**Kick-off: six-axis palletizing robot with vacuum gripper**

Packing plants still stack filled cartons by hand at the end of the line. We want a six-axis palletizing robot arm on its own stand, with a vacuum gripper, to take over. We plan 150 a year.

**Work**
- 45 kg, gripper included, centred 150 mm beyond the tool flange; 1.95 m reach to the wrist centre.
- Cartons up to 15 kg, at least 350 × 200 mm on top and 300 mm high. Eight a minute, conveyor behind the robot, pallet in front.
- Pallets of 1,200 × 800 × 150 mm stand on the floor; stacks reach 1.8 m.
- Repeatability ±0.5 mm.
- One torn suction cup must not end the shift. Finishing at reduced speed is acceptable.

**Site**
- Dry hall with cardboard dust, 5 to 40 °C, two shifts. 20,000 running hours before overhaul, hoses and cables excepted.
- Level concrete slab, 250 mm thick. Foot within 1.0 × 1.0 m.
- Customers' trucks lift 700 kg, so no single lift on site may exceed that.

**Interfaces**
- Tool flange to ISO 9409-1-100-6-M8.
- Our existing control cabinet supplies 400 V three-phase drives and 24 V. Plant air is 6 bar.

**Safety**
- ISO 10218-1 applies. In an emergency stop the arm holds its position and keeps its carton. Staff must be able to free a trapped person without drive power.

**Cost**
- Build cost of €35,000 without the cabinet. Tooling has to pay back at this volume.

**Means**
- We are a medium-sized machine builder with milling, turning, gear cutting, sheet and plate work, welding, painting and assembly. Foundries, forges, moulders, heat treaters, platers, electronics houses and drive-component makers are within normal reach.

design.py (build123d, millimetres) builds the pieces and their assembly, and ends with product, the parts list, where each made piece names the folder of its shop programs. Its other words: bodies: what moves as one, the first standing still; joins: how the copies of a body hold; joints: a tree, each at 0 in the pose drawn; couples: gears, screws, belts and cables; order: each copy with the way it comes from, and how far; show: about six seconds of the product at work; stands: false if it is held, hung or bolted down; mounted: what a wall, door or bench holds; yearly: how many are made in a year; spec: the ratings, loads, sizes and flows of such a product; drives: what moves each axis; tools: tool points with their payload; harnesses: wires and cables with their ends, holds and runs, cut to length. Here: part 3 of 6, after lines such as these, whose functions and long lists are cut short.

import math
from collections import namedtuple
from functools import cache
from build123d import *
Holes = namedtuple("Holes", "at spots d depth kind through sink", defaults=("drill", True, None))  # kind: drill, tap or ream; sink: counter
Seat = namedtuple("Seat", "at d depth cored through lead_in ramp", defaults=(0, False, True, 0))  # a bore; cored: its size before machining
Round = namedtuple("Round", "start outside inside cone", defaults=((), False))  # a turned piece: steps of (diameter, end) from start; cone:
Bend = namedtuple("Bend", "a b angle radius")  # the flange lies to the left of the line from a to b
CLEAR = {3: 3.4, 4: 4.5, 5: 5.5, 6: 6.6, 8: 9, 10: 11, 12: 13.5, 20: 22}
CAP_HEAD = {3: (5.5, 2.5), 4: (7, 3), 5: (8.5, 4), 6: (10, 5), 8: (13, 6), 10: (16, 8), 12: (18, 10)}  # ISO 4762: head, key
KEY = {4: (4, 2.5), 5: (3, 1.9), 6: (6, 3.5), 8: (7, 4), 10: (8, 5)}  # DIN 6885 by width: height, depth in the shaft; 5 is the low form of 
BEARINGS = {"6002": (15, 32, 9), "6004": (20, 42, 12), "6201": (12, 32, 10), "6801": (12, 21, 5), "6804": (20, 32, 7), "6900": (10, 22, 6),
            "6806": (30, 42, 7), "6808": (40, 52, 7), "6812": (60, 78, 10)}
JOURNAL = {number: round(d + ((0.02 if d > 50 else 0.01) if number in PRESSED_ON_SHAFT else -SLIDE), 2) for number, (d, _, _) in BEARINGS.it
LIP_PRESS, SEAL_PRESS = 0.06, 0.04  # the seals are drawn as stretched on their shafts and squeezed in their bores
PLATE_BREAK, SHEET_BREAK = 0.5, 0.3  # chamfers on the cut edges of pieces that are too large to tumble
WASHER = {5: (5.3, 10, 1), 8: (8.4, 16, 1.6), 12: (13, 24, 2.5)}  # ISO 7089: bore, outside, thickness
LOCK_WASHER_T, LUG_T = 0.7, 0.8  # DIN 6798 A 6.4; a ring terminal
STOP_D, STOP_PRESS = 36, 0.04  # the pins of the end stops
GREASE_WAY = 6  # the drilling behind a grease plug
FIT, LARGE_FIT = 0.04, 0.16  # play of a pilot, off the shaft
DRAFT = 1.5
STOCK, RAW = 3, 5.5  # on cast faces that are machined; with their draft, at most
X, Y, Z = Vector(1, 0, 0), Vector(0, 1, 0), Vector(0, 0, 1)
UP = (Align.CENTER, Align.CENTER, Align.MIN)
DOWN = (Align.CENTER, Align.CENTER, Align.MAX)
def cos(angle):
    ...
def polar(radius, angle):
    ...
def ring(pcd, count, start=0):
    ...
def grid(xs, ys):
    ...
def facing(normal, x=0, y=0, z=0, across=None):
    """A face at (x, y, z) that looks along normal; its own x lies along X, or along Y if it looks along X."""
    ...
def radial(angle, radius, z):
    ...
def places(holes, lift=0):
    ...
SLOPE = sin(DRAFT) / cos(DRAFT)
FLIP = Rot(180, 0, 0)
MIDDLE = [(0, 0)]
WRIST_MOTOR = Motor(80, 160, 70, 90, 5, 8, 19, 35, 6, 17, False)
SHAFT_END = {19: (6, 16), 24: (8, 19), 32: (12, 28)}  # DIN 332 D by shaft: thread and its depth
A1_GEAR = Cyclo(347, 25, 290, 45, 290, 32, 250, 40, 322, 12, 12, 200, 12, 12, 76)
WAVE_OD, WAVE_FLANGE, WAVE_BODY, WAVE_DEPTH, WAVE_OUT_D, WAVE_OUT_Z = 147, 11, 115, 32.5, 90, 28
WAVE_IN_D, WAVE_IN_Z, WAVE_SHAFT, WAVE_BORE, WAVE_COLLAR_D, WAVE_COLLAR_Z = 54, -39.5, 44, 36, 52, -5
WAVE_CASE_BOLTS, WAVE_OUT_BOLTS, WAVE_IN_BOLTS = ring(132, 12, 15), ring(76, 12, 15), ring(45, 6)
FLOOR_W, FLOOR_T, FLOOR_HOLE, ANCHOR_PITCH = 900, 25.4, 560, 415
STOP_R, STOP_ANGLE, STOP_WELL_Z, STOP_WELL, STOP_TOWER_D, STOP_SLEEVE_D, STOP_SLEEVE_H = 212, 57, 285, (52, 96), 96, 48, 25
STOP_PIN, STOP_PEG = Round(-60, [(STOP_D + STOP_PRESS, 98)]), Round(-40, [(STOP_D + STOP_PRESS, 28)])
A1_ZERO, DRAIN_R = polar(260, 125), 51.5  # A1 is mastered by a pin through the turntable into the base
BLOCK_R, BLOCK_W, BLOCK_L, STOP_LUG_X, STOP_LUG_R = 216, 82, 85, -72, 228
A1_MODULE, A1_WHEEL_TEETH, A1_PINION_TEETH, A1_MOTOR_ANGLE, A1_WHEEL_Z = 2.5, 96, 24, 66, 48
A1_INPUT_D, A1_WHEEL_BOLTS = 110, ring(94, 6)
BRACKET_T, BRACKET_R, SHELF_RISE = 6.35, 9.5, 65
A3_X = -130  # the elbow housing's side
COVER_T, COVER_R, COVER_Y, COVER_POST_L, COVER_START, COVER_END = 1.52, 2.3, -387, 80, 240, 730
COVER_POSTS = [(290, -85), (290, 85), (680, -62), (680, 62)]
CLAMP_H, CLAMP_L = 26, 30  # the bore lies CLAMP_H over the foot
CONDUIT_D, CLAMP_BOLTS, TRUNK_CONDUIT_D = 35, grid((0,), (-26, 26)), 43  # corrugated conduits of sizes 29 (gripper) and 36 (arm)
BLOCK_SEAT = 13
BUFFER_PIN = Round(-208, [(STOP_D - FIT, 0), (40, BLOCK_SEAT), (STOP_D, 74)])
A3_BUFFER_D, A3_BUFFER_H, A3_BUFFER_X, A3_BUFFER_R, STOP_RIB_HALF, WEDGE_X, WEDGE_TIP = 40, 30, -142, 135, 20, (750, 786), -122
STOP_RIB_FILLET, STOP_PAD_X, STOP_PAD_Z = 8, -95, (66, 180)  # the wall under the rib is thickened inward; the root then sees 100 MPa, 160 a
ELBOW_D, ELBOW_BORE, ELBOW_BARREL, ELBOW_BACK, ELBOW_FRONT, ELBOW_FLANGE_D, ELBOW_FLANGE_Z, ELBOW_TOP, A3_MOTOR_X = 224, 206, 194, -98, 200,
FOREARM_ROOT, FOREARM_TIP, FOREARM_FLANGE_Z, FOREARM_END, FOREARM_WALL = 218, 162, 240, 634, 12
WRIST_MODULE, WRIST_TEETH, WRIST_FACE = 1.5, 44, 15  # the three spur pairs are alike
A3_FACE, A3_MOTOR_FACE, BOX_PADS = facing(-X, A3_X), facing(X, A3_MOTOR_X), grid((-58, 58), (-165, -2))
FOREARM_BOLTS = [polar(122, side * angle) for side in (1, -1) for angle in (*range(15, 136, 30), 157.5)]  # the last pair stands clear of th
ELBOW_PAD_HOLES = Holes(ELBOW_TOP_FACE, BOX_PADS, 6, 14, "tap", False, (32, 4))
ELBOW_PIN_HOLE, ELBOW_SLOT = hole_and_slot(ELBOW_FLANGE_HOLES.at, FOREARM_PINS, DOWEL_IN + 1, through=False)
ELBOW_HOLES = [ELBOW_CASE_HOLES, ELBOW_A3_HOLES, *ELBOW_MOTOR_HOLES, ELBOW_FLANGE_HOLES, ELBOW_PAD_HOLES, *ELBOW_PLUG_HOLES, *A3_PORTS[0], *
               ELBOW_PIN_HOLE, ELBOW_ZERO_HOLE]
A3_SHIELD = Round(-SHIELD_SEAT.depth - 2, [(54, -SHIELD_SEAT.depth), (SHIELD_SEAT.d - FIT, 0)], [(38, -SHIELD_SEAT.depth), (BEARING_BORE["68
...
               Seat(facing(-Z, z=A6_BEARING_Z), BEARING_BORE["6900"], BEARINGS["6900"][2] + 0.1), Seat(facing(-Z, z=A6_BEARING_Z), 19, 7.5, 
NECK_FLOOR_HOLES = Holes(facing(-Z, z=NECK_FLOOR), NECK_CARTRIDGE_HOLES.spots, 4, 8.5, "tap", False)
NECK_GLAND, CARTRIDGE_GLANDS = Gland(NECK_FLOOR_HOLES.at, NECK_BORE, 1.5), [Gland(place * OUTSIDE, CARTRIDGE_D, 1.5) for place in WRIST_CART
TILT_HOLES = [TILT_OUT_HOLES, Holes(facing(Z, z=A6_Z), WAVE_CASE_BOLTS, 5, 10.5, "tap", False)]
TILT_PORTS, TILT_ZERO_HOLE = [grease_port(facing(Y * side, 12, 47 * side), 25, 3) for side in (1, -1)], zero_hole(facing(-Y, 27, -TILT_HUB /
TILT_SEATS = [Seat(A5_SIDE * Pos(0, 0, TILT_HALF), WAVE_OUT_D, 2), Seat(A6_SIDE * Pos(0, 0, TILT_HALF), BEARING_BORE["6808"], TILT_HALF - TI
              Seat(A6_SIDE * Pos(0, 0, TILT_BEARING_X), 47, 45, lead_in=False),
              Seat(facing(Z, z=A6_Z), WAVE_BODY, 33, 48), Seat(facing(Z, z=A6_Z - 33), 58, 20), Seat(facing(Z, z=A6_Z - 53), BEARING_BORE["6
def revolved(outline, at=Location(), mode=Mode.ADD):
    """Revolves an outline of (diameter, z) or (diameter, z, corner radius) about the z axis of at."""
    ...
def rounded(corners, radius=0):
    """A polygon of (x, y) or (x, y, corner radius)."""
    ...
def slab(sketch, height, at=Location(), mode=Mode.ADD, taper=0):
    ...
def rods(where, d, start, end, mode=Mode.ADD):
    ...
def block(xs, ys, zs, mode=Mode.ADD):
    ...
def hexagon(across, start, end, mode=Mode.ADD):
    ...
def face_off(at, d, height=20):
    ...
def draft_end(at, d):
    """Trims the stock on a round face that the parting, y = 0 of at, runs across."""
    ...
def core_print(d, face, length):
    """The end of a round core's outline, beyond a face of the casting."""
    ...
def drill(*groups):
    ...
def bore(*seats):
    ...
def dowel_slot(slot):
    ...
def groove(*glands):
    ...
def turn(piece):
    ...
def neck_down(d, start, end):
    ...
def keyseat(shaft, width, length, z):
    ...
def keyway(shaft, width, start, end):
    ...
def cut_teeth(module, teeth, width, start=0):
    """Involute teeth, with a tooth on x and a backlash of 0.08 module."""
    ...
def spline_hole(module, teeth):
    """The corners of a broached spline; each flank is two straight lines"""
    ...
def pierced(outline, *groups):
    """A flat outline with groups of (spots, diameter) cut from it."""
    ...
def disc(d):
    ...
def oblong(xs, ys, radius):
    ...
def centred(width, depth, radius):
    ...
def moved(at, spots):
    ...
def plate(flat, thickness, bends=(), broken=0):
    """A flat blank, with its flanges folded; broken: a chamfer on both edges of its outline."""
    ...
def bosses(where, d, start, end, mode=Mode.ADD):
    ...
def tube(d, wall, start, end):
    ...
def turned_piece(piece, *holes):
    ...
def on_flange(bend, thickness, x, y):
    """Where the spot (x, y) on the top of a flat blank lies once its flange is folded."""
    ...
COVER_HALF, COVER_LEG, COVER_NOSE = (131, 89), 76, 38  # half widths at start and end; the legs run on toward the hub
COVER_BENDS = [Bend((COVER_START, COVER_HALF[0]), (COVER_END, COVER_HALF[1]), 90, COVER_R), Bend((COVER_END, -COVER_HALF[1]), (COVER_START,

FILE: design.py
def cable_cover_flat():
    a, b = Vector(*COVER_BENDS[0].a), Vector(*COVER_BENDS[0].b)
    along = (b - a).normalized()
    out = Z.cross(along)
    side = [(a - out * 6, 0), (a + out * 6, 0), (a + out * COVER_LEG - along * COVER_NOSE, 3), (b + out * COVER_LEG, 3), (b - out * 6, 0)]
    outline = [(p.X, p.Y, r) for p, r in side] + [(p.X, -p.Y, r) for p, r in side[::-1]]
    return pierced(rounded(outline), (COVER_POSTS, CLEAR[5]))


def make_cable_cover():
    return plate(cable_cover_flat(), COVER_T, COVER_BENDS, SHEET_BREAK)


# ================================================================ elbow and forearm
ELBOW_FACES = [(facing(-Z, z=ELBOW_BACK), 240), (facing(Z, z=ELBOW_FRONT), 270), (facing(-X, A3_X, across=Z), 204), (facing(X, A3_MOTOR_X, across=Z), 230)]


def stop_rib():
    """It flares into the wall, and runs back past the rim of the A3 reducer into the barrel."""
    half, tip, wall = STOP_RIB_HALF + STOCK, A3_BUFFER_X - A3_BUFFER_D / 2, -ELBOW_D / 2
    back, front = A3_BUFFER_R - A3_BUFFER_D / 2, A3_BUFFER_R + A3_BUFFER_D / 2
    side = rounded([(-80, 85), (A3_X + 9, 85), (A3_X + 9, back - 5, STOP_RIB_FILLET), (tip, back, 19), (tip, front, 19), (wall, front + 3), (-80, front + 3)])
    section = rounded([(x, y * sign, r) for sign in (1, -1) for x, y, r in [(tip - 1, half, 0), (wall - 6, half, STOP_RIB_FILLET), (-80, half + 38, 0)][::sign]])
    with BuildPart() as rib:
        extrude(Plane.XZ * side, 2 * half, both=True, taper=DRAFT)
        slab(section, ELBOW_FRONT, mode=Mode.INTERSECT)
    return rib.part


def elbow_housing_casting():
    back, front = ELBOW_BACK - RAW, ELBOW_FRONT + RAW
    with BuildPart() as casting:
        revolved([(0, back), (ELBOW_D - 12, back), (ELBOW_D + 6, ELBOW_BACK + 2), (ELBOW_D + 6, 110), (ELBOW_D, 125), (ELBOW_D, ELBOW_FLANGE_Z - 6),
                  (ELBOW_FLANGE_D, ELBOW_FLANGE_Z - 1.5), (ELBOW_FLANGE_D, front), (0, front)])
        revolved([(0, A3_X - RAW), (ELBOW_BARREL, A3_X - RAW), (ELBOW_BARREL, A3_MOTOR_X + RAW), (0, A3_MOTOR_X + RAW)], facing(X))
        for at, d in ELBOW_FACES:
            draft_end(at, d)
        bosses(places(ELBOW_PAD_HOLES), 24, -58, STOCK)
        add(stop_rib())
    return casting.part


def elbow_housing_core():
    with BuildPart() as core:
        revolved([(0, ELBOW_BACK + 18), (ELBOW_BORE, ELBOW_BACK + 18, 4), *core_print(ELBOW_BORE, ELBOW_FRONT, 60)])
        extrude(Plane.XZ * oblong((-ELBOW_D, STOP_PAD_X), STOP_PAD_Z, 6), ELBOW_D / 2, both=True, mode=Mode.SUBTRACT)
        revolved(core_print(122, A3_X, -50)[::-1] + core_print(122, A3_MOTOR_X, 50), facing(X))
    return core.part


BACK_FACE_W = 6  # the flange's back is faced for the screw heads


def make_elbow_housing():
    with BuildPart() as housing:
        add(elbow_housing_casting())
        add(elbow_housing_core(), mode=Mode.SUBTRACT)
        for at, d in ELBOW_FACES:
            face_off(at, d)
        slab(pierced(disc(330), (MIDDLE, ELBOW_D + 2)), BACK_FACE_W, facing(-Z, z=ELBOW_FLANGE_Z), Mode.SUBTRACT)
        bore(*ELBOW_SEATS)
        groove(A3_MOTOR_GLAND, ELBOW_GLAND, *WRIST_MOTOR_GLANDS)
        drill(*ELBOW_HOLES)
        dowel_slot(ELBOW_SLOT)
    return housing.part


def make_a3_shield():
    return turned_piece(A3_SHIELD)


FOREARM_FACES = [(facing(-Z, z=ELBOW_FRONT), ELBOW_FLANGE_D + 10), (facing(Z, z=FOREARM_END), FOREARM_TIP + 10)]


def forearm_casting():
    with BuildPart() as casting:
        revolved([(0, ELBOW_FRONT - RAW), (ELBOW_FLANGE_D, ELBOW_FRONT - RAW), (ELBOW_FLANGE_D, FOREARM_FLANGE_Z - 4, 8), (FOREARM_ROOT, FOREARM_FLANGE_Z + 1, 6),
                  (FOREARM_TIP, FOREARM_END + RAW), (0, FOREARM_END + RAW)])
        for at, d in FOREARM_FACES:
            draft_end(at, d)
        x, _, z = spot(FOREARM_EYE_HOLE.at)
        extrude(Plane.XZ * oblong((x - STOCK - 1, -75), (z - 20, z + 20), 4), 22, both=True, taper=DRAFT)  # pad of the lifting eye
    return casting.part


def forearm_core():
    with BuildPart() as core:
        revolved([*core_print(162, ELBOW_FRONT, -60)[::-1], (162, 226), (FOREARM_ROOT - 2 * FOREARM_WALL - 2, 250, 10), (FOREARM_TIP - 2 * FOREARM_WALL + 10, 565, 10),
                  (108, 582), *core_print(108, FOREARM_END, 60)])
    return core.part


def make_forearm():
    with BuildPart() as forearm:
        add(forearm_casting())
        add(forearm_core(), mode=Mode.SUBTRACT)
        for at, d in FOREARM_FACES:
            face_off(at, d)
        bore(*FOREARM_SEATS)
        groove(FOREARM_GLAND)
        drill(*FOREARM_HOLES, FOREARM_PIN_HOLES, FOREARM_ZERO_HOLE, FOREARM_WEEP_HOLE, FOREARM_EYE_HOLE)
    return forearm.part


def make_gear_plate():
    with BuildPart() as bulkhead:
        turn(GEAR_PLATE)
        bore(*GEAR_PLATE_SEATS, *FRONT_SPIGOT_SEATS)
        drill(GEAR_PLATE_HOLES, GEAR_PLATE_PIN_HOLE, *PILLAR_HOLES)
        dowel_slot(GEAR_PLATE_SLOT)
    return bulkhead.part


def make_bearing_plate():
    with BuildPart() as carrier:
        turn(BEARING_PLATE)
        bore(*BEARING_PLATE_SEATS, *REAR_SPIGOT_SEATS)
        drill(*BEARING_PLATE_HOLES)
    return carrier.part


def make_pillar():
    return turned_piece(PILLAR)


def wrist_wheel(piece):
    with BuildPart() as wheel:
        turn(piece)
        cut_teeth(WRIST_MODULE, WRIST_TEETH, WRIST_FACE)
    return wheel.part


def make_a4_wheel():
    return wrist_wheel(A4_WHEEL)


def make_a5_wheel():
    return wrist_wheel(A5_WHEEL)


def make_a6_wheel():
    return wrist_wheel(A6_WHEEL)


def make_wrist_pinion():
    with BuildPart() as pinion:
        add(wrist_wheel(PINION))
        keyway(PINION_BORE, WRIST_MOTOR.key, 0, PINION.outside[-1][1])
        drill(PINION_HOLE)
    return pinion.part


def keyed_shaft(piece, d, width, seats, *holes):
    with BuildPart() as shaft:
        turn(piece)
        for z, length in seats:
            keyseat(d, width, length, z)
        drill(*holes)
    return shaft.part


def make_pinion_shaft():
    (z, length), *pinion_seats = PINION_SHAFT_KEYS
    with BuildPart() as shaft:
        add(keyed_shaft(PINION_SHAFT, PINION_BORE, WRIST_MOTOR.key, pinion_seats))
        keyseat(WRIST_MOTOR.shaft, WRIST_MOTOR.key, length, z)
    return shaft.part


def make_coupling_sleeve():
    with BuildPart() as sleeve:
        turn(COUPLING)
        keyway(WRIST_MOTOR.shaft, WRIST_MOTOR.key, 0, COUPLING.outside[0][1])
        drill(COUPLING_HOLES)
    return sleeve.part


def tube_ends(stock, socket):
    """Diameter, start and end of a tube's two ground ends."""
    _, _, start, end = stock
    return [(socket + SOCKET_PRESS, z, z + SOCKET_L + 1) for z in (start, end - SOCKET_L - 1)]


def shaft_tube(stock, socket):
    with BuildPart() as shaft:
        add(tube(*stock))
        for d, start, end in tube_ends(stock, socket):
            add(tube(d + 2, 1, start, end), mode=Mode.SUBTRACT)
    return shaft.part


def make_a4_tube():
    return shaft_tube(A4_TUBE, A4_BORE)


def make_a5_tube():
    return shaft_tube(A5_TUBE, A5_BORE)


def make_a6_tube():
    return shaft_tube(A6_TUBE, A6_BORE)


def spline_pilot(spline):
    """The drilled hole that the broach follows."""
    return math.floor(2 * spline.module * (spline.teeth - 1.6)) / 2


def splined_socket(piece, spline):
    with BuildPart() as socket:
        turn(piece)
        slab(rounded(spline_hole(*spline)), SPLINE_L, mode=Mode.SUBTRACT)
        with Locations((0, 0, SPLINE_L)):
            Cone(spline_pilot(spline) / 2, spline_pilot(spline) / 2 + FUNNEL, FUNNEL, align=DOWN, mode=Mode.SUBTRACT)
    return socket.part


def make_a4_socket():
    return splined_socket(A4_SOCKET, A4_SPLINE)


def make_a5_socket():
    return splined_socket(A5_SOCKET, A5_SPLINE)


def make_a6_socket():
    return splined_socket(A6_SOCKET, A6_SPLINE)


def make_a4_hub():
    with BuildPart() as hub:
        turn(A4_HUB)
        neck_down(*A4_HUB_RELIEF)
        drill(A4_HUB_HOLES)
        cut_teeth(*A4_SPLINE, SPLINE_L, A4_HUB.start)
    return hub.part


def make_a5_nose():
    with BuildPart() as nose:
        add(keyed_shaft(A5_NOSE, HOLLOW_D, HOLLOW_KEY, A5_NOSE_KEYS))
        cut_teeth(*A5_SPLINE, SPLINE_L, A5_TAIL)
    return nose.part


def make_a6_nose():
    with BuildPart() as nose:
        add(keyed_shaft(A6_NOSE, SPINDLE_D, 4, A6_NOSE_KEYS))
        neck_down(*A6_NOSE_RELIEF)
        cut_teeth(*A6_SPLINE, SPLINE_L, A6_TAIL)
    return nose.part


BAR_BOLTS = [spot for spot in FOREARM_BOLTS if spot[0] < -110]


def conduit_bar_flat():
    with BuildSketch() as flat:
        add(rounded([(-90, 58), (-126, 58, 10), (-150, 16, 20), (BAR_EYE[0], 16), (BAR_EYE[0], -16), (-150, -16, 20), (-126, -58, 10), (-90, -58)]))
        with Locations(BAR_EYE):
            Circle(BAR_EYE_D / 2 + 10)
        Circle(ELBOW_D / 2 + 1.5, mode=Mode.SUBTRACT)
    return pierced(flat.sketch, ([BAR_EYE], BAR_EYE_D))


BAR_HOLES = Holes(facing(Z, z=BAR_T), BAR_BOLTS, CLEAR[8], BAR_T)


def make_conduit_bar():
    with BuildPart() as bar:
        slab(conduit_bar_flat(), BAR_T)
        drill(BAR_HOLES)
    return bar.part


TRAY_TIE = (0, -228)  # a hole for a cable tie
TRAY_BEND = Bend((196, -246), (138, -246), -90, BRACKET_R)  # a wing in front of the A3 motor
REGULATOR_BOLTS, REGULATOR_PORTS = grid((0,), (-19, 19)), [facing(X * side, 25 * side, 0, 19) for side in (-1, 1)]

TRAY_HOLES = [Holes(at, spots, d, TRAY_T, "tap") for at, spots, d in ((BOX_AT, BOX_BOLTS, 5), (TRAY_CLAMP_AT, CLAMP_BOLTS, 5), (REGULATOR_AT, REGULATOR_BOLTS, 5), (BOX_AT, EJECTOR_BOLTS, 4))]


def box_tray_flat():
    outline = [(-122, 14, 6), (120, 14, 6), (196, -130, 10), (196, -432, 4), (182, -432, 4), (138, -314, 20), (138, -226, 3), (130, -226, 3), (130, -236, 4), (-122, -236, 6)]
    return pierced(rounded(outline), ([*BOX_PADS, TRAY_TIE], CLEAR[6]), (moved(BOX_AT, [EXHAUST]), EXHAUST_THREAD + 18))


def make_box_tray():
    with BuildPart() as tray:
        add(plate(box_tray_flat(), TRAY_T, [TRAY_BEND], SHEET_BREAK))
        drill(*TRAY_HOLES)
    return tray.part


def make_valve_board():
    return plate(pierced(centred(IO_BOARD_W, IO_BOARD_D, 0), (IO_BOARD_BOLTS, 3.2)), BOARD_T)


# ================================================================ wrist
def keyhole(radius, half, end, blend=12):
    """A cheek's outline: round about A5, with a tail over the belt."""
    with BuildSketch() as outline:
        Circle(radius)
        add(rounded([(0, half), (end, half, half - 8), (end, -half, half - 8), (0, -half)]))
        fillet([v for v in outline.vertices() if abs(math.hypot(v.X, v.Y) - radius) < 0.01 and v.X < 0], blend)
    return outline.sketch


def wrist_housing_casting():
    with BuildPart() as cheek:
        slab(keyhole(*COVER_RIM), 30, A5_SIDE * Pos(0, 0, FORK_IN - 5))
        inner, outer, lean = FORK_IN, FORK_OUT + STOCK + 2, 100 * SLOPE
        slab(rounded([(inner, 0), (inner + lean, 100), (outer - lean, 100), (outer, 0), (outer - lean, -100), (inner + lean, -100)]), 400, Pos(0, 0, -250), Mode.INTERSECT)
    with BuildPart() as casting:
        revolved([(0, NECK_Z - RAW), (NECK_D, NECK_Z - RAW), *NECK_PROFILE])
        draft_end(*NECK_FACE)
        for side in (-1, 1):
            extrude(Plane.XZ * oblong((side * (outer - 0.5), side * 100), (NECK_Z - 20, 0), 0), 90, both=True, taper=-DRAFT, mode=Mode.SUBTRACT)
        with BuildSketch(Plane(A5_SIDE)):  # boss of the cross shafts
            SlotCenterPoint((-(A5_BELT_C + A6_BELT_C) / 2, 0), (-A6_BELT_C, 0), 64)
        extrude(amount=FORK_IN + 6, both=True)
        add(cheek.part)
        add(cheek.part.mirror(Plane.YZ))
    return casting.part


def wrist_housing_core():
    with BuildPart() as core:
        revolved([*core_print(58, NECK_Z, -80)[::-1], (58, -120), (54, -88, 4), (0, -88)])
    return core.part


def notch_outline():
    return rounded([(NECK_SEAT_Z, NOTCH_Y), (-100, NOTCH_Y), (-100, 90), (NECK_SEAT_Z, 90)], 5)


def make_wrist_housing():
    with BuildPart() as housing:
        add(wrist_housing_casting())
        add(wrist_housing_core(), mode=Mode.SUBTRACT)
        face_off(*NECK_FACE)
        face_off(NECK_PAD, 90)
        for side in (A6_SIDE, A5_SIDE):
            slab(oblong((NECK_Z - 20, 100), (-100, 100), 0), 40, side * OUTSIDE, Mode.SUBTRACT)
            for notch in (notch_outline(), notch_outline().mirror(Plane.XZ)):
                slab(notch, 40, side * Pos(0, 0, NOTCH_X), Mode.SUBTRACT)
        bore(*WRIST_SEATS)
        groove(NECK_GLAND, *CARTRIDGE_GLANDS)
        drill(*WRIST_HOLES, *WRIST_ECCENTRIC_HOLES, WRIST_DOME_HOLES, WRIST_DRAIN_HOLE, WRIST_PIN_HOLE, WRIST_ZERO_HOLE, NECK_FLOOR_HOLES)
    return housing.part


def tilting_body_casting():
    side = TILT_HALF + RAW
    with BuildPart() as casting:
        revolved([(0, -side), (TILT_HUB, -side), (TILT_HUB, side), (0, side)], facing(X))
        for face in (A6_SIDE, A5_SIDE):
            draft_end(face * Pos(0, 0, TILT_HALF), TILT_HUB + 2)
        revolved([(0, 10), (76, 10), (84, 50, 30), (104, 78, 6), (124, TILT_CUP_Z - 2, 4), (128, 106, 4), (WAVE_OD + 2, 110, 3), (WAVE_OD + 2, A6_Z + RAW), (0, A6_Z + RAW)])
        draft_end(*CUP_FACE)
    return casting.part


def tilting_body_core():
    with BuildPart() as core:
        revolved([(0, 0), (36, 0), (36, A6_Z - 50), (52, A6_Z - 48), (52, A6_Z - 30), (CUP_CORE, A6_Z - 30, 4), *core_print(CUP_CORE, A6_Z, 60)])
        revolved([(0, -19), (41, -19, 3), *core_print(41, TILT_HALF, 40)], A6_SIDE)
    return core.part


def make_tilting_body():
    with BuildPart() as body:
        add(tilting_body_casting())
        face_off(*CUP_FACE)
        for side in (A6_SIDE, A5_SIDE):
            slab(oblong((-60, TILT_CUP_Z), (-70, 70), 0), 40, side * Pos(0, 0, TILT_HALF), Mode.SUBTRACT)
        bore(*TILT_SEATS)
        drill(*TILT_HOLES, *TILT_PORTS[0], *TILT_PORTS[1], TILT_ZERO_HOLE)
    return body.part


def wrist_cover_body(heights, wall=0):
    """The outside of a wrist cover, or with wall the room in it."""
    rim, dome, hood = [h - wall for h in heights]
    low = -STOCK - bool(wall)
    with BuildPart() as belt_hood:
        with BuildSketch(Plane.XY.offset(rim - 4)):
            SlotCenterPoint((-A5_BELT_C / 2 + 1, 0), (0, 0), 70 - 2 * wall)
        extrude(amount=hood - rim + 4, taper=2)
        fillet(belt_hood.edges().group_by(Axis.Z)[-1], 9 - wall)
    with BuildPart() as body:
        slab(keyhole(*(COVER_ROOM if wall else COVER_RIM)), rim - low, Pos(0, 0, low), taper=DRAFT)
        revolved([(0, rim - 3), (150 - 2 * wall, rim - 3), (134 - 2 * wall, dome - 3, 14 - wall), (0, dome + 3)])
        add(belt_hood.part)
        if not wall:
            bosses([Pos(*COVER_PLUG)], 48, rim, hood + 4)
        elif heights == A6_COVER:
            bosses([Pos(*bolt) * FLIP for bolt in DOME_HOLES.spots], 11, -dome - 3, -low, Mode.SUBTRACT)
    return body.part


def wrist_cover_holes(heights):
    return [Holes(facing(-Z), WRIST_COVER_BOLTS, CLEAR[4], heights[0])] + [DOME_HOLES] * (heights == A6_COVER)


def wrist_cover_seat(heights):
    return Seat(facing(Z, *COVER_PLUG, heights[2] + 4), 32, COVER_WALL + 5, 0, True)


def wrist_cover(heights):
    with BuildPart() as cover:
        add(wrist_cover_body(heights))
        add(wrist_cover_body(heights, COVER_WALL), mode=Mode.SUBTRACT)
        face_off(facing(-Z), 420)
        bore(wrist_cover_seat(heights))
        drill(*wrist_cover_holes(heights))
    return cover.part


def make_a6_belt_cover():
    return wrist_cover(A6_COVER)


def make_a5_belt_cover():
    return wrist_cover(A5_COVER)


def gasket_flat(heights):
    """The A6 cover's has a pad under the bosses of the dome."""
    with BuildSketch() as flat:
        add(keyhole(*COVER_RIM))
        add(keyhole(*COVER_ROOM), mode=Mode.SUBTRACT)
        if heights == A6_COVER:
            add(rounded([*[polar(47, angle) for angle in range(-54, 55, 27)], *[polar(82, angle) for angle in range(54, -55, -27)]]))
    return pierced(flat.sketch, *[(holes.spots, CLEAR[4]) for holes in wrist_cover_holes(heights)])


def make_a6_gasket():
    return plate(gasket_flat(A6_COVER), GASKET_T)


def make_a5_gasket():
    return plate(gasket_flat(A5_COVER), GASKET_T)


def make_wrist_flange():
    return turned_piece(WRIST_FLANGE, *WRIST_FLANGE_HOLES, WRIST_FLANGE_PIN_HOLE, WRIST_FLANGE_ZERO_HOLE)


def make_neck_cartridge():
    return turned_piece(NECK_CARTRIDGE, NECK_CARTRIDGE_HOLES)


def make_tool_flange():
    return turned_piece(TOOL_FLANGE, *TOOL_FLANGE_HOLES, TOOL_ZERO_HOLE)


def make_short_cartridge():
    return turned_piece(SHORT_CARTRIDGE, CARTRIDGE_HOLES)


def make_long_cartridge():
    return turned_piece(LONG_CARTRIDGE, CARTRIDGE_HOLES)


def end_hole(piece):
    """For the screw that clamps a pulley."""
    return Holes(facing(Z, z=piece.outside[-1][1]), MIDDLE, 4, 10, "tap", False)


def cross_spindle(piece, seats):
    with BuildPart() as shaft:
        add(keyed_shaft(piece, SPINDLE_D, 4, seats, end_hole(piece)))
        neck_down(*SPINDLE_GROOVE)
    return shaft.part


def make_short_spindle():
    return cross_spindle(SHORT_SPINDLE, SHORT_SPINDLE_KEYS)


def make_long_spindle():
    return cross_spindle(LONG_SPINDLE, LONG_SPINDLE_KEYS)


def make_a5_stub():
    return keyed_shaft(A5_STUB, SPINDLE_D, 4, A5_STUB_KEYS, STUB_HOLES, end_hole(A5_STUB))


def make_a6_stub():
    return keyed_shaft(A6_STUB, SPINDLE_D, 4, A6_STUB_KEYS, STUB_HOLES)


def make_pulley_washer():
    with BuildPart() as washer:
        slab(disc(PULLEY_WASHER_D), PULLEY_WASHER_T)
        with Locations((0, 0, PULLEY_WASHER_T)):
            CounterSinkHole(CLEAR[4] / 2, PULLEY_COUNTERSINK / 2, counter_sink_angle=90)
    return washer.part


def eccentric_holes(piece):
    """For its screw, and for the pin that turns it."""
    (d, _), *_, (_, top) = piece.outside
    return Holes(facing(Z, z=top), [(-THROW, 0)], CLEAR[5], top), Holes(radial(90, d / 2, 6), MIDDLE, 4, 5, "drill", False)


def eccentric_groove(piece):
    start = piece.outside[-1][1] - CIRCLIP_END
    return CIRCLIP_GROOVE_D, start, start + CIRCLIP_GROOVE_W


def eccentric(piece):
    with BuildPart() as post:
        turn(piece)
        neck_down(*eccentric_groove(piece))
        drill(*eccentric_holes(piece))
    return post.part


def make_short_eccentric():
    return eccentric(SHORT_ECCENTRIC)


def make_long_eccentric():
    return eccentric(LONG_ECCENTRIC)


def make_tension_roller():
    return turned_piece(ROLLER)


HOSE_BRACKET_BEND, HOSE_BRACKET_CLAMP = Bend((70, 50), (70, -20), -35, BRACKET_R), (105, 15)
HOSE_BRACKET_HOLES = Holes(on_flange(HOSE_BRACKET_BEND, BRACKET_T, *HOSE_BRACKET_CLAMP), CLAMP_BOLTS, 5, BRACKET_T, "tap")


def hose_bracket_flat():
    return pierced(rounded([(-20, -20), (126, -20), (126, 50), (52, 50), (34, 14), (-20, 14)], 5), (WRIST_PAD_HOLES.spots, CLEAR[6]))


def make_hose_bracket():
    with BuildPart() as bracket:
        add(plate(hose_bracket_flat(), BRACKET_T, [HOSE_BRACKET_BEND]))
        drill(HOSE_BRACKET_HOLES)
    return bracket.part


TILT_BRACKET_BOLTS = [WAVE_CASE_BOLTS[0], WAVE_CASE_BOLTS[-1]]
TILT_BRACKET_HOLES = [Holes(facing(Z, z=BRACKET_T), TILT_BRACKET_BOLTS, CLEAR[5], BRACKET_T), Holes(facing(-Z, 112, across=Vector(*polar(1, 70))), CLAMP_BOLTS, 5, BRACKET_T, "tap")]


def tilt_bracket_flat():
    return pierced(oblong((53, 150), (-28, 28), 4), (MIDDLE, WAVE_BODY + 1))


def make_tilt_bracket():
    """Holds the conduit between A5 and A6, on the far side of the wrist"""
    with BuildPart() as bracket:
        slab(tilt_bracket_flat(), BRACKET_T)
        drill(*TILT_BRACKET_HOLES)
    return bracket.part


# ================================================================ gripper
def make_gripper_adapter():
    with BuildPart() as adapter:
        turn(ADAPTER)
        drill(*ADAPTER_HOLES)
        dowel_slot(ADAPTER_SLOT)
    return adapter.part


BACK_HOLES = [Holes(facing(Z, z=BACK_T), spots, d, BACK_T, kind) for spots, d, kind in (
    (grid(BEAM_BOLTS, (BEAM_Y,)), 8, "tap"), ([*APRON_CUPS, APRON_STAR], 8, "tap"), (APRON_POSTS + SWITCH_BOLTS, CLEAR[5], "drill"),
    ([bolt for at in BACK_CLAMPS for bolt in moved(at, CLAMP_BOLTS)], 5, "tap"), ([BACK_WINDOW], WINDOW_D, "drill"))]
BACK_ADAPTER_HOLES = Holes(facing(Z, z=BACK_T - 8.2), ADAPTER_BOLTS, CLEAR[8], BACK_T - 8.2, sink=(14, 8.2))
CARRIER_HOLES = [Holes(facing(Z, z=CARRIER_T), spots, d, CARRIER_T, kind) for spots, d, kind in (
    (BEAM_TOP_BOLTS, CLEAR[8], "drill"), ([*TOP_CUPS, *LOW_CUPS, TOP_STAR, LOW_STAR], 8, "tap"), (TOP_POSTS + LOW_POSTS, CLEAR[5], "drill"), (moved(LOW_EYE, EYE_BOLTS), 3, "tap"))]


def back_plate_flat():
    return oblong((-BACK_W / 2, BACK_W / 2), (BACK_LOW, CARRIER_Y), 8)


def make_back_plate():
    with BuildPart() as back:
        add(plate(back_plate_flat(), BACK_T, broken=PLATE_BREAK))
        drill(*BACK_HOLES, BACK_ADAPTER_HOLES)
    return back.part


def carrier_plate_flat():
    return pierced(oblong((-PLATE_W / 2, PLATE_W / 2), (BACK_Z, PLATE_FRONT), 6), ([LOW_WINDOW], WINDOW_D))


def make_carrier_plate():
    with BuildPart() as carrier:
        add(plate(carrier_plate_flat(), CARRIER_T, broken=PLATE_BREAK))
        drill(*CARRIER_HOLES)
    return carrier.part


def make_gripper_beam():
    with BuildPart() as bar:
        Box(BEAM_W, BEAM_H, BEAM_D)
        drill(*BEAM_HOLES)
    return bar.part


COUNTERSINK = 11.4  # for ISO 10642 M5
TOP_GUARD, LOW_GUARD = [((-PLATE_W / 2, PLATE_W / 2), (PLATE_BACK, PLATE_FRONT), cups, posts, window, (moved(eye, EYE_LENS), EYE_HOLE))
                        for cups, posts, window, eye in ((TOP_CUPS, TOP_POSTS, (KEY_HOLES, 7), TOP_EYE), (LOW_CUPS, LOW_POSTS, ([LOW_WINDOW], WINDOW_D), LOW_EYE))]
TOP_EYE_HOLES = Holes(facing(Z, z=GUARD_T), moved(TOP_EYE, EYE_BOLTS), 3, GUARD_T, "tap")
APRON_GUARD = ((-BACK_W / 2, BACK_W / 2), (BACK_LOW, 0), APRON_CUPS, APRON_POSTS)


def guard_flat(xs, ys, cups, _posts, *windows):
    return pierced(oblong(xs, ys, 6), (cups, CUP_HOLE), *windows)


def guard_plate(guard, *holes):
    """A plate that the cups draw the carton against."""
    with BuildPart() as stop:
        add(plate(guard_flat(*guard), GUARD_T, broken=PLATE_BREAK))
        with Locations(*[(x, y, GUARD_T) for x, y in guard[3]]):
            CounterSinkHole(CLEAR[5] / 2, COUNTERSINK / 2, counter_sink_angle=90)
        drill(*holes)
    return stop.part


def make_top_plate():
    return guard_plate(TOP_GUARD, TOP_EYE_HOLES)


def make_bottom_plate():
    return guard_plate(LOW_GUARD)


def grip_mat_flat():
    return pierced(guard_flat(*LOW_GUARD), (LOW_POSTS, COUNTERSINK + 1.6))


def make_grip_mat():
    return plate(grip_mat_flat(), MAT_T)


def make_apron_plate():
    return guard_plate(APRON_GUARD)


# ================================================================ bought units
def motor_sockets(motor):
    """The mouths of a motor's power and resolver sockets."""
    if motor.angled:
        return [facing(-Z, motor.square / 2 + 20, side * 20, motor.length - 75) for side in (-1, 1)]
    return [facing(X, motor.square / 2 + 16, side * (motor.socket - 4), motor.length - 24) for side in (-1, 1)]


def make_motor_case(motor):
    """Flange, stator with notched corners, brake section and resolver cap; the shaft leaves along -z."""
    half, nook = motor.square / 2, motor.pcd / 2 * cos(45) - CAP_HEAD[motor.screw][0] / 2 - 1.5
    cap = motor.length - 48
    with BuildSketch() as section:
        Rectangle(motor.square, motor.square)
        with GridLocations(2 * (nook + half), 2 * (nook + half), 2, 2):
            RectangleRounded(motor.square, motor.square, 4, mode=Mode.SUBTRACT)
        chamfer([v for v in section.vertices() if max(abs(v.X), abs(v.Y)) > half - 0.1], 3)
    with BuildPart() as case:
        slab(centred(motor.square, motor.square, 8), motor.flange)
        slab(section.sketch, motor.length)
        chamfer(case.edges().group_by(Axis.Z)[-1], 1.5)
        for z in (cap - 0.15 * motor.length, cap):  # joints of the brake section
            slab(pierced(disc(2 * motor.square), (MIDDLE, motor.square - 3)), 1.5, Pos(0, 0, z), Mode.SUBTRACT)
        turn(Round(-3, [(motor.spigot - FIT, 1)]))
        for mouth in motor_sockets(motor):
            rods([mouth], motor.socket + 3, -45 if motor.angled else -18, 0)
            if motor.angled:
                rods([mouth * facing(-X, z=-32)], motor.socket + 1, 0, 22)
        rods([Location()], motor.shaft + 0.1, -4, cap + 20, Mode.SUBTRACT)
        rods([Location()], 0.5 * motor.square + 1, motor.flange + 9.9, cap - 0.15 * motor.length + 0.1, Mode.SUBTRACT)
        rods([Location()], 0.6 * motor.square + 1, cap - 12.5, cap - 6.5, Mode.SUBTRACT)
        drill(Holes(facing(Z, z=motor.flange), ring(motor.pcd, 4, 45), CLEAR[motor.screw], motor.flange))
    return case.part


def shaft_end_hole(motor):
    return Holes(facing(-Z, z=-motor.shaft_l), MIDDLE, *SHAFT_END[motor.shaft], "tap")


def make_motor_rotor(motor):
    """Keyed shaft, magnet pack and brake disc."""
    cap = motor.length - 48
    with BuildSketch() as key:
        SlotOverall(motor.shaft_l - 14, motor.key - 0.02, rotation=90)
    with BuildPart() as rotor:
        turn(Round(-motor.shaft_l, [(motor.shaft - 0.02, motor.flange + 10), (0.5 * motor.square, cap - 0.15 * motor.length), (motor.shaft, cap - 12),
                                    (0.6 * motor.square, cap - 7), (motor.shaft, cap + 19)]))
        slab(key.sketch, KEY[motor.key][0], radial(0, motor.shaft / 2 - KEY[motor.key][1], -motor.shaft_l / 2 - 3))
        drill(shaft_end_hole(motor))
    return rotor.part


O_RING_CORD, O_RING_Z, O_RING_GROOVE = 3, -9, (2.4, 4)


def make_cyclo_case(gear):
    """Pin ring with its flange; it seats on z = 0, and the carrier looks along +z."""
    deep, wide = O_RING_GROOVE
    with BuildPart() as case:
        turn(Round(-gear.depth, [(gear.body - LARGE_FIT, O_RING_Z - wide / 2), (gear.body - 2 * deep, O_RING_Z + wide / 2), (gear.body - LARGE_FIT, 0), (gear.od, gear.flange), (gear.neck, gear.neck_z)],
                   [(gear.out_d + 0.1, -0.1), (gear.out_d + 10.5, gear.flange + 0.1), (gear.out_d + 0.1, gear.neck_z)]))
        drill(Holes(facing(Z, z=gear.flange), ring(gear.pcd, gear.count), CLEAR[gear.screw], gear.flange))
    return case.part


def carrier_holes(gear):
    return Holes(facing(Z, z=gear.out_z), ring(gear.out_pcd, gear.out_count), gear.out_screw, 22, "tap")


def make_cyclo_carrier(gear):
    """End plates with the two lobed discs between them, and the ends of the three crankshafts."""
    room = [(A1_INPUT_D + 0.1, -6.1), (A1_INPUT_D + 20.1, 10.1), (gear.bore, gear.out_z)] if gear.bore else [(30.1, 20.1), (0, gear.out_z)]
    with BuildPart() as carrier:
        turn(Round(1 - gear.depth, [(gear.out_d - FIT, 0), (gear.out_d + 10, gear.flange / 2 - 1), (gear.out_d - 10, gear.flange / 2 + 1),
                                    (gear.out_d + 10, gear.flange), (gear.out_d - LARGE_FIT, gear.out_z)], room))
        rods([Pos(*spot) for spot in ring((gear.out_d + room[0][0]) / 2, 3)], 0.2 * gear.out_d, -gear.depth, 5 - gear.depth, Mode.SUBTRACT)
        drill(carrier_holes(gear))
        if gear.bore:
            rods([Pos(DRAIN_R, 0)], GREASE_WAY, 10, gear.out_z, Mode.SUBTRACT)
    return carrier.part


A1_INPUT_HOLES = Holes(facing(-Z, z=-A1_WHEEL_Z - 3), A1_WHEEL_BOLTS, 6, 14, "tap")


def make_a1_centre_gear():
    return turned_piece(Round(-A1_WHEEL_Z - 3, [(A1_INPUT_D - FIT, -6), (A1_INPUT_D + 20, 10)], [(A1_GEAR.bore, 10)]), A1_INPUT_HOLES)


INPUT_WEB, INPUT_BORE = {8: 8, 12: 12}, {8: 17, 12: 19}  # by end screw: the web that it clamps, and the bore that lets its head in


def make_input_gear(motor, span):
    """The reducer's input gear, bored for the motor whose flange stands span behind the reducer's seat."""
    end, screw = motor.shaft_l - span, shaft_end_hole(motor).d
    head = end + INPUT_WEB[screw]
    with BuildPart() as shaft:
        turn(Round(6 - span, [(motor.shaft + 12, head), (JOURNAL["6806"], 20)], [(motor.shaft, end), (CLEAR[screw], head), (INPUT_BORE[screw], 20)]))
        keyway(motor.shaft, motor.key, -span, end)
    return shaft.part


def make_o_ring(d, cord):
    with BuildPart() as seal:
        Torus((d + cord) / 2, cord / 2)
    return seal.part


def make_case_o_ring(gear):
    return make_o_ring(gear.body - 2 * O_RING_GROOVE[0], O_RING_CORD)


def make_shaft_seal(d, outside, width):
    """DIN 3760 A; the lip looks along +z."""
    wall, lip = 0.2 * (outside - d), 0.15 * (outside - d)
    with BuildPart() as seal:
        revolved([(outside + SEAL_PRESS, 0), (outside + SEAL_PRESS, width), (outside - wall, width), (outside - wall, 2), (d + 2 * lip, 2), (d + 2 * lip, width - 1),
                  (d - LIP_PRESS, width - 2), (d - LIP_PRESS, width - 3), (d + lip, 0.4 * width), (d + lip, 0)])
    return seal.part


def make_wave_case():
    with BuildPart() as case:
        turn(Round(-WAVE_DEPTH, [(WAVE_BODY - FIT, 0), (WAVE_OD, WAVE_FLANGE), (WAVE_BODY - FIT, WAVE_OUT_Z - 4)],
                   [(WAVE_SHAFT + 0.1, WAVE_COLLAR_Z), (WAVE_COLLAR_D + 1, 2), (WAVE_OUT_D + 0.1, WAVE_OUT_Z - 4)]))
        drill(Holes(facing(Z, z=WAVE_FLANGE), WAVE_CASE_BOLTS, CLEAR[5], WAVE_FLANGE))
    return case.part


WAVE_OUT_HOLES, WAVE_IN_HOLES = Holes(facing(Z, z=WAVE_OUT_Z), WAVE_OUT_BOLTS, 5, 8, "tap"), Holes(facing(-Z, z=WAVE_IN_Z), WAVE_IN_BOLTS, 4, 6.8, "tap")


def make_wave_output():
    return turned_piece(Round(2.1, [(WAVE_OUT_D - FIT, WAVE_OUT_Z)], [(WAVE_SHAFT + 0.9, WAVE_OUT_Z)]), WAVE_OUT_HOLES)


def make_wave_generator():
    with BuildPart() as generator:
        turn(Round(WAVE_IN_Z, [(WAVE_IN_D, -WAVE_DEPTH - 0.1), (WAVE_SHAFT, WAVE_OUT_Z - 1)], [(WAVE_BORE, WAVE_OUT_Z - 1)]))
        slab(pierced(disc(WAVE_COLLAR_D), (MIDDLE, WAVE_SHAFT - 1)), 1.9 - WAVE_COLLAR_Z, Pos(0, 0, WAVE_COLLAR_Z + 0.1))
        drill(WAVE_IN_HOLES)
    return generator.part


def raceway(number, play):
    """Outline of the inner ring's groove, or with play of the balls that run in it."""
    d, outside, width = BEARINGS[number]
    return [(d + rise * (outside - d) + 2 * play, width / 2 + side * (half * width - play * (half < 0.5)))
            for side in (-1, 1) for rise, half in ((0.24, 0.1), (0.32, 0.2), (0.32, 0.5))[::side]]


def make_inner_ring(number):
    d, _, width = BEARINGS[number]
    with BuildPart() as inner:
        revolved([(d, width), (d, 0), *raceway(number, 0)])
    return inner.part


def make_outer_ring(number):
    _, outside, width = BEARINGS[number]
    with BuildPart() as outer:
        revolved([(outside, width), (outside, 0), *raceway(number, 0.05)])
    return outer.part


def make_thrust_housing_washer():
    """With the ring of balls."""
    return tube(THRUST_D, (THRUST_D - NEEDLE_BEARING_BORE) / 2 - 0.1, 0, THRUST_W - 1.53)


def make_thrust_shaft_washer():
    return tube(THRUST_D - 0.2, (THRUST_D - NEEDLE_BEARING_BORE) / 2 - 0.1, THRUST_W - 1.5, THRUST_W)

def make_needle_bearing_cup():
    with BuildPart() as cup:
        Cylinder(NEEDLE_BEARING_OD / 2, NEEDLE_BEARING_L)
        fillet(cup.edges().filter_by(GeomType.CIRCLE), 0.8 * NEEDLE_BEARING_WALL)  # drawn and rolled over
        Cylinder(NEEDLE_BEARING_OD / 2 - NEEDLE_BEARING_WALL, NEEDLE_BEARING_L - 2 * NEEDLE_BEARING_WALL, mode=Mode.SUBTRACT)
        Cylinder(NEEDLE_BEARING_BORE / 2 + 0.2 * NEEDLE_BEARING_NEEDLE, NEEDLE_BEARING_L, mode=Mode.SUBTRACT)  # the lips keep the cage in
    return Pos(0, 0, NEEDLE_BEARING_L / 2) * cup.part


def make_needle_bearing_needles():
    middle, room = (NEEDLE_BEARING_BORE + NEEDLE_BEARING_NEEDLE) / 2, NEEDLE_BEARING_L - 2 * NEEDLE_BEARING_WALL
    with BuildPart() as needles:
        Cylinder(middle + 0.25 * NEEDLE_BEARING_NEEDLE, room - 0.2)  # the cage
        Cylinder(middle - 0.2 * NEEDLE_BEARING_NEEDLE, room, mode=Mode.SUBTRACT)
        with PolarLocations(middle, NEEDLE_BEARING_N):
            Cylinder(NEEDLE_BEARING_NEEDLE / 2 - 0.01, room - 0.4 * NEEDLE_BEARING_NEEDLE - 0.6)
    return Pos(0, 0, NEEDLE_BEARING_L / 2) * needles.part


def make_needle_seal():
    d, outside = NEEDLE_BEARING_BORE, NEEDLE_BEARING_OD
    with BuildPart() as seal:
        revolved([(outside + SEAL_PRESS, 0), (outside + SEAL_PRESS, NEEDLE_SEAL_W), (outside - 1.5, NEEDLE_SEAL_W), (outside - 2, 1.5), (d - LIP_PRESS, 2.5), (d - LIP_PRESS, 1.5), (d + 1.5, 0)])
    return seal.part


def bevel_screw_hole(hub):
    return Holes(radial(180, hub / 2, BEVEL_SCREW_Z), MIDDLE, 4, 6, "tap")


def make_mitre_gear(shaft, hub, boss, key):
    """Straight mitre gear; the tip of its pitch cone is the origin."""
    pitch = BEVEL_MODULE * BEVEL_TEETH / 2
    toe = 1 - BEVEL_FACE * cos(45) / pitch

    def heel(height, scale=1):
        return 2 * scale * (pitch + height * BEVEL_MODULE * cos(45)), scale * (pitch - height * BEVEL_MODULE * cos(45))

    flank = [(-1.25, 0.46), (-0.6, 0.66), (0, 0.88), (0.6, 1.17), (1.3, 1.62)]  # height and half the gap, in modules
    gap = [(side * half * BEVEL_MODULE, height * BEVEL_MODULE) for side in (1, -1) for height, half in flank[::side]]
    with BuildPart() as space:
        loft([facing(Vector(1, 0, 1), pitch * s, 0, pitch * s, -Y) * rounded([(x * s, y * s) for x, y in gap]) for s in (toe - 0.1, 1.1)], ruled=True)
    with BuildPart() as gear:
        revolved([(shaft, BEVEL_TOE), (heel(-1.4, toe)[0], BEVEL_TOE), heel(1, toe), heel(1), heel(-2), (hub, heel(-2)[1]), (hub, BEVEL_BACK - 1), (boss, BEVEL_BACK - 1),
                  (boss, BEVEL_BACK), (shaft, BEVEL_BACK)])
        with PolarLocations(0, BEVEL_TEETH, start_angle=180 / BEVEL_TEETH):
            add(space.part, mode=Mode.SUBTRACT)
        keyway(shaft, key, 0, BEVEL_BACK)
        drill(bevel_screw_hole(hub))
    return gear.part


PULLEY_R, BELT_LAND, BELT_BACK = PULLEY_TEETH * BELT_PITCH / (2 * math.pi), 0.57, 1.17


def make_pulley():
    with BuildSketch() as toothed:
        Circle(PULLEY_R - BELT_LAND)
        with PolarLocations(PULLEY_R - BELT_LAND, PULLEY_TEETH):
            add(rounded([(0.3, 1.9), (-2.2, 1.1), (-2.2, -1.1), (0.3, -1.9)]), mode=Mode.SUBTRACT)  # the round HTD teeth of pulleys and belts have straight flanks
    with BuildPart() as pulley:
        for d, start, end in ((17, 0, PULLEY_BOSS), (42, PULLEY_BOSS, PULLEY_BOSS + 1.5), (42, PULLEY_L - 1.5, PULLEY_L)):
            rods([Location()], d, start, end)
        slab(toothed.sketch, PULLEY_L - PULLEY_BOSS - 3, Pos(0, 0, PULLEY_BOSS + 1.5))
        rods([Location()], SPINDLE_D, 0, PULLEY_L, Mode.SUBTRACT)
        keyway(SPINDLE_D, 4, 0, PULLEY_L)
    return pulley.part


def belt_path(belt, lift=0):
    """Round both pulleys and under the roller; lift: outward from the pitch line."""
    radius, under = PULLEY_R + lift, ROLLER_D / 2 + BELT_BACK - lift
    far, roller = X * -belt.span, Vector(*belt.roller)
    a, b = [to.normalized().rotate(Axis.Z, side * math.degrees(math.acos((radius + under) / to.length))) for to, side in ((roller, -1), (roller - far, 1))]
    with BuildLine(mode=Mode.PRIVATE) as loop:
        Line(far - Y * radius, -Y * radius)
        ThreePointArc(-Y * radius, X * radius, a * radius)
        Line(a * radius, roller - a * under)
        ThreePointArc(roller - a * under, roller - Y * under, roller - b * under)
        Line(roller - b * under, far + b * radius)
        ThreePointArc(far + b * radius, far - X * radius, far - Y * radius)
    return loop.wire()


def make_belt(belt):
    pitch_line, back = belt_path(belt), belt_path(belt, BELT_BACK)
    tooth = [(-1.5, 0.04 - BELT_LAND), (-0.8, -2.5), (0.8, -2.5), (1.5, 0.04 - BELT_LAND)]
    stations = [((run + u) / belt.length % 1, h) for run in range(0, belt.length, BELT_PITCH) for u, h in tooth]
    with BuildPart() as band:
        with BuildSketch():
            make_face(back.edges())
            add(rounded([tuple(pitch_line @ t + (pitch_line % t).cross(Z) * h)[:2] for t, h in stations]), mode=Mode.SUBTRACT)
        extrude(amount=BELT_W / 2, both=True)
    return band.part


def make_key(width, length):
    with BuildPart() as key:
        with BuildSketch():
            SlotOverall(length, width, rotation=90)
        extrude(amount=KEY[width][0])
    return key.part


@cache
def make_screw(standard, size, length):
    with BuildPart() as screw:
        revolved([(0, 0), (size, 0), (size, 0.5 - length), (size - 1, -length), (0, -length)])
        if standard == "ISO4762":
            head, key = CAP_HEAD[size]
            revolved([(0, 0), (head, 0), (head, 0.9 * size), (head - 0.2 * size, size), (0, size)])
            hexagon(key, 0.45 * size, size, Mode.SUBTRACT)
        elif standard == "ISO7380":
            revolved([(0, 0), (1.9 * size, 0), (1.9 * size, 0.1 * size), (1.5 * size, 0.38 * size), (0.8 * size, 0.55 * size), (0, 0.55 * size)])
            hexagon(0.6 * size, 0.2 * size, size, Mode.SUBTRACT)
        elif standard == "ISO10642":
            revolved([(0, 0), (2.24 * size, 0), (size, -0.62 * size), (0, -0.62 * size)])
            hexagon(0.6 * size, -0.44 * size, 1, Mode.SUBTRACT)
        elif standard == "ISO4017":
            hexagon(1.5 * size, 0, 0.625 * size)
            revolved([(1.45 * size, 0.625 * size), (1.8 * size, 0.625 * size), (1.8 * size, 0.5 * size)], mode=Mode.SUBTRACT)
        else:
            hexagon(size / 2, -0.4 * length, 1, Mode.SUBTRACT)
    return screw.part


def make_washer(size):
    d, outside, thickness = WASHER[size]
    return tube(outside, (outside - d) / 2, 0, thickness)


def make_circlip():
    eyes = grid((7.3,), (-2.4, 2.4))
    with BuildPart() as clip:
        with BuildSketch():
            with Locations((-0.4, 0)):
                Circle(CIRCLIP_GROOVE_D / 2 + 1.4)
            with Locations(*eyes):
                Circle(1.8)
                Circle(0.85, mode=Mode.SUBTRACT)
            Circle(CIRCLIP_GROOVE_D / 2, mode=Mode.SUBTRACT)
            Rectangle(10, 1, align=(Align.MIN, Align.CENTER), mode=Mode.SUBTRACT)
        extrude(amount=CIRCLIP_T)
    return clip.part


def make_lock_washer():
    return tube(11, 2.3, 0, LOCK_WASHER_T)  # pressed flat, without its teeth


def make_dowel(d, half):
    return turned_piece(Round(0, [(d, 2 * half)]))


def make_floor_anchor():
    # only what stands above the floor, with washer and nut; the rod is bonded 170 deep
    with BuildPart() as anchor:
        turn(Round(-FLOOR_T, [(20, 0), (37, 3), (20, 24)]))
        hexagon(30, 3, 19)
    return anchor.part


def make_grease_plug():
    with BuildPart() as plug:
        turn(Round(-8, [(10, 0), (15, 3)]))
        hexagon(5, -2, 3, Mode.SUBTRACT)
    return plug.part


def make_breather():
    with BuildPart() as valve:
        turn(Round(-8, [(10, 0), (12, 7), (13, 12)], [(3, 5), (0, 12)]))
        hexagon(14, 0, 5)
    return valve.part


def make_lifting_eye():
    with BuildPart() as eye:
        revolved([(0, -24), (12, -24), (12, 0), (34, 0), (34, 14), (0, 14)])
        with Locations(Pos(0, 0, 28) * Rot(90, 0, 0)):
            Torus(15, 4)
    return eye.part


def make_access_cap():
    return turned_piece(Round(-7, [(TILT_SINK + 1, 0), (TILT_SINK + 2, 1.5)], [(6, -1), (0, 1.5)]))


def make_buffer(d, height):
    with BuildPart() as buffer:
        revolved([(0, -12), (10, -12), (10, 0), (d, 0), (d - 2, height, 6), (0, height)])
    return buffer.part


def make_stop_sleeve():
    top = STOP_PIN.outside[0][1] - 1
    return turned_piece(Round(top - STOP_SLEEVE_H, [(STOP_SLEEVE_D, top)], [(STOP_D - 0.6, top)]))


def make_cover_plug():
    return turned_piece(Round(-8, [(31, -6.5), (33, -2), (32, 0), (37, 1.5)], [(27, -1), (0, 1.5)]))


def make_grommet(outside, inside, wall):
    return turned_piece(Round(-wall - 3, [(outside + 3, -wall), (outside, 0), (outside + 8, 4)], [(inside, 4)]))


def make_conduit_clamp(d, bolts):
    """Hinged clamp block; its bore runs along x."""
    half = d / 2 + 3.5
    with BuildPart() as clamp:
        slab(centred(CLAMP_L, math.dist(*bolts) + 14, 4), 10)
        with BuildSketch(Plane.YZ):
            add(rounded([(-half, 0), (half, 0), (half, CLAMP_H + half + 1, half - 3), (-half, CLAMP_H + half + 1, half - 3)]))
        extrude(amount=CLAMP_L / 2, both=True)
        rods([facing(X, z=CLAMP_H)], d, -CLAMP_L, CLAMP_L, Mode.SUBTRACT)
        drill(Holes(facing(Z, z=10), bolts, CLEAR[5], 10))
    return clamp.part


def make_standoff(size, across, length, stud=0):
    with BuildPart() as post:
        hexagon(across, 0, length)
        if stud:
            rods([Location()], size, -stud, 0)
        rods([Location()], size, length - 12 if stud else 0, length, Mode.SUBTRACT)
    return post.part


SOCKET_FLANGE = 5.5


def make_panel_socket(columns, rows, pin):
    """Heavy-duty bulkhead housing with its insert and locking pins."""
    width, length = SOCKET_WINDOW
    with BuildPart() as socket:
        slab(pierced(centred(43, 113, 4), (SOCKET_BOLTS, CLEAR[4])), SOCKET_FLANGE)
        slab(centred(43, length + 8, 5), 28)
        slab(centred(width - 1, length - 1, 3), 12, FLIP)
        slab(centred(width + 1, length + 1, 3), 14, Pos(0, 0, 14), Mode.SUBTRACT)
        rods(GridLocations(26 / columns, 66 / rows, columns, rows).locations, pin, 14, 22)
        rods([facing(X * side, side * 21, 0, 16) for side in (-1, 1)], 7, 0, 5)
    return socket.part


def make_button_cover():
    with BuildPart() as cover:
        slab(pierced(centred(158, 68, 4), (BUTTON_COVER_HOLES.spots, CLEAR[4])), BUTTON_COVER_FLANGE)
        slab(centred(138, 64, 6), 16)
        fillet(cover.edges().group_by(Axis.Z)[-1], 3)
        slab(centred(132, 58, 3), 13, mode=Mode.SUBTRACT)
        rods([facing(X, x, 33, 7) for x in (-50, 30)], 6, 0, 20)
        block((-12, 12), (-34, -31), (5, 12))
    return cover.part


def make_earth_bar():
    with BuildPart() as bar:
        Box(*EARTH_BAR, align=UP)
        rods(GridLocations(EARTH_PITCH, 0, EARTH_WAYS, 1).locations, 3.6, 2, EARTH_BAR[2], Mode.SUBTRACT)
        drill(Holes(facing(Z, z=EARTH_BAR[2]), EARTH_BAR_HOLES.spots, CLEAR[4], EARTH_BAR[2]))
    return bar.part


def make_buffer_block():
    """The buffer of A2, for both ends of its travel."""
    with BuildPart() as buffer:
        slab(centred(BLOCK_W, BLOCK_W, 10), BLOCK_L, Pos(0, 0, BLOCK_SEAT))
        chamfer(buffer.edges().group_by(Axis.Z)[-1], 3)
        rods([Location()], STOP_D - 0.6, BLOCK_SEAT, BUFFER_PIN.outside[-1][1] + 1, Mode.SUBTRACT)
    return buffer.part


def make_air_bulkhead():
    with BuildPart() as fitting:
        turn(Round(-18, [(UNION_D, 0), (21, 18)]))
        hexagon(24, 0, 6)
        rods([Location()], 5, -18, 18, Mode.SUBTRACT)
    return fitting.part


AIR_COCK_PORT = facing(-Y, 0, -24, 17)
AIR_COCK_INLET = Rot(0, 0, -90) * AIR_COCK_PORT


def make_air_cock():
    """The plant's air comes in at the side and leaves below."""
    with BuildPart() as cock:
        slab(centred(30, 32, 6), 32)
        turn(Round(-8, [(5, 0), (14, 34), (26, 42)]))
        for port in (AIR_COCK_PORT, AIR_COCK_INLET):
            rods([port], 20, -12, 0)
            rods([port], 5, -27, 0, Mode.SUBTRACT)
    return cock.part


def make_bulkhead_nut():
    return make_standoff(UNION_D, 27, 5)


def box_front(x):
    return facing(-Y, x, -BOX_D / 2, BOX_PORT_Z)


BOX_LID_HOLES = Holes(facing(Z, z=BOX_H), LID_BOLTS, 5, 14, "tap")
BOX_BOARD_HOLES = Holes(IO_BOARD_AT * Pos(0, 0, 8), IO_BOARD_BOLTS, 3, 8, "tap")
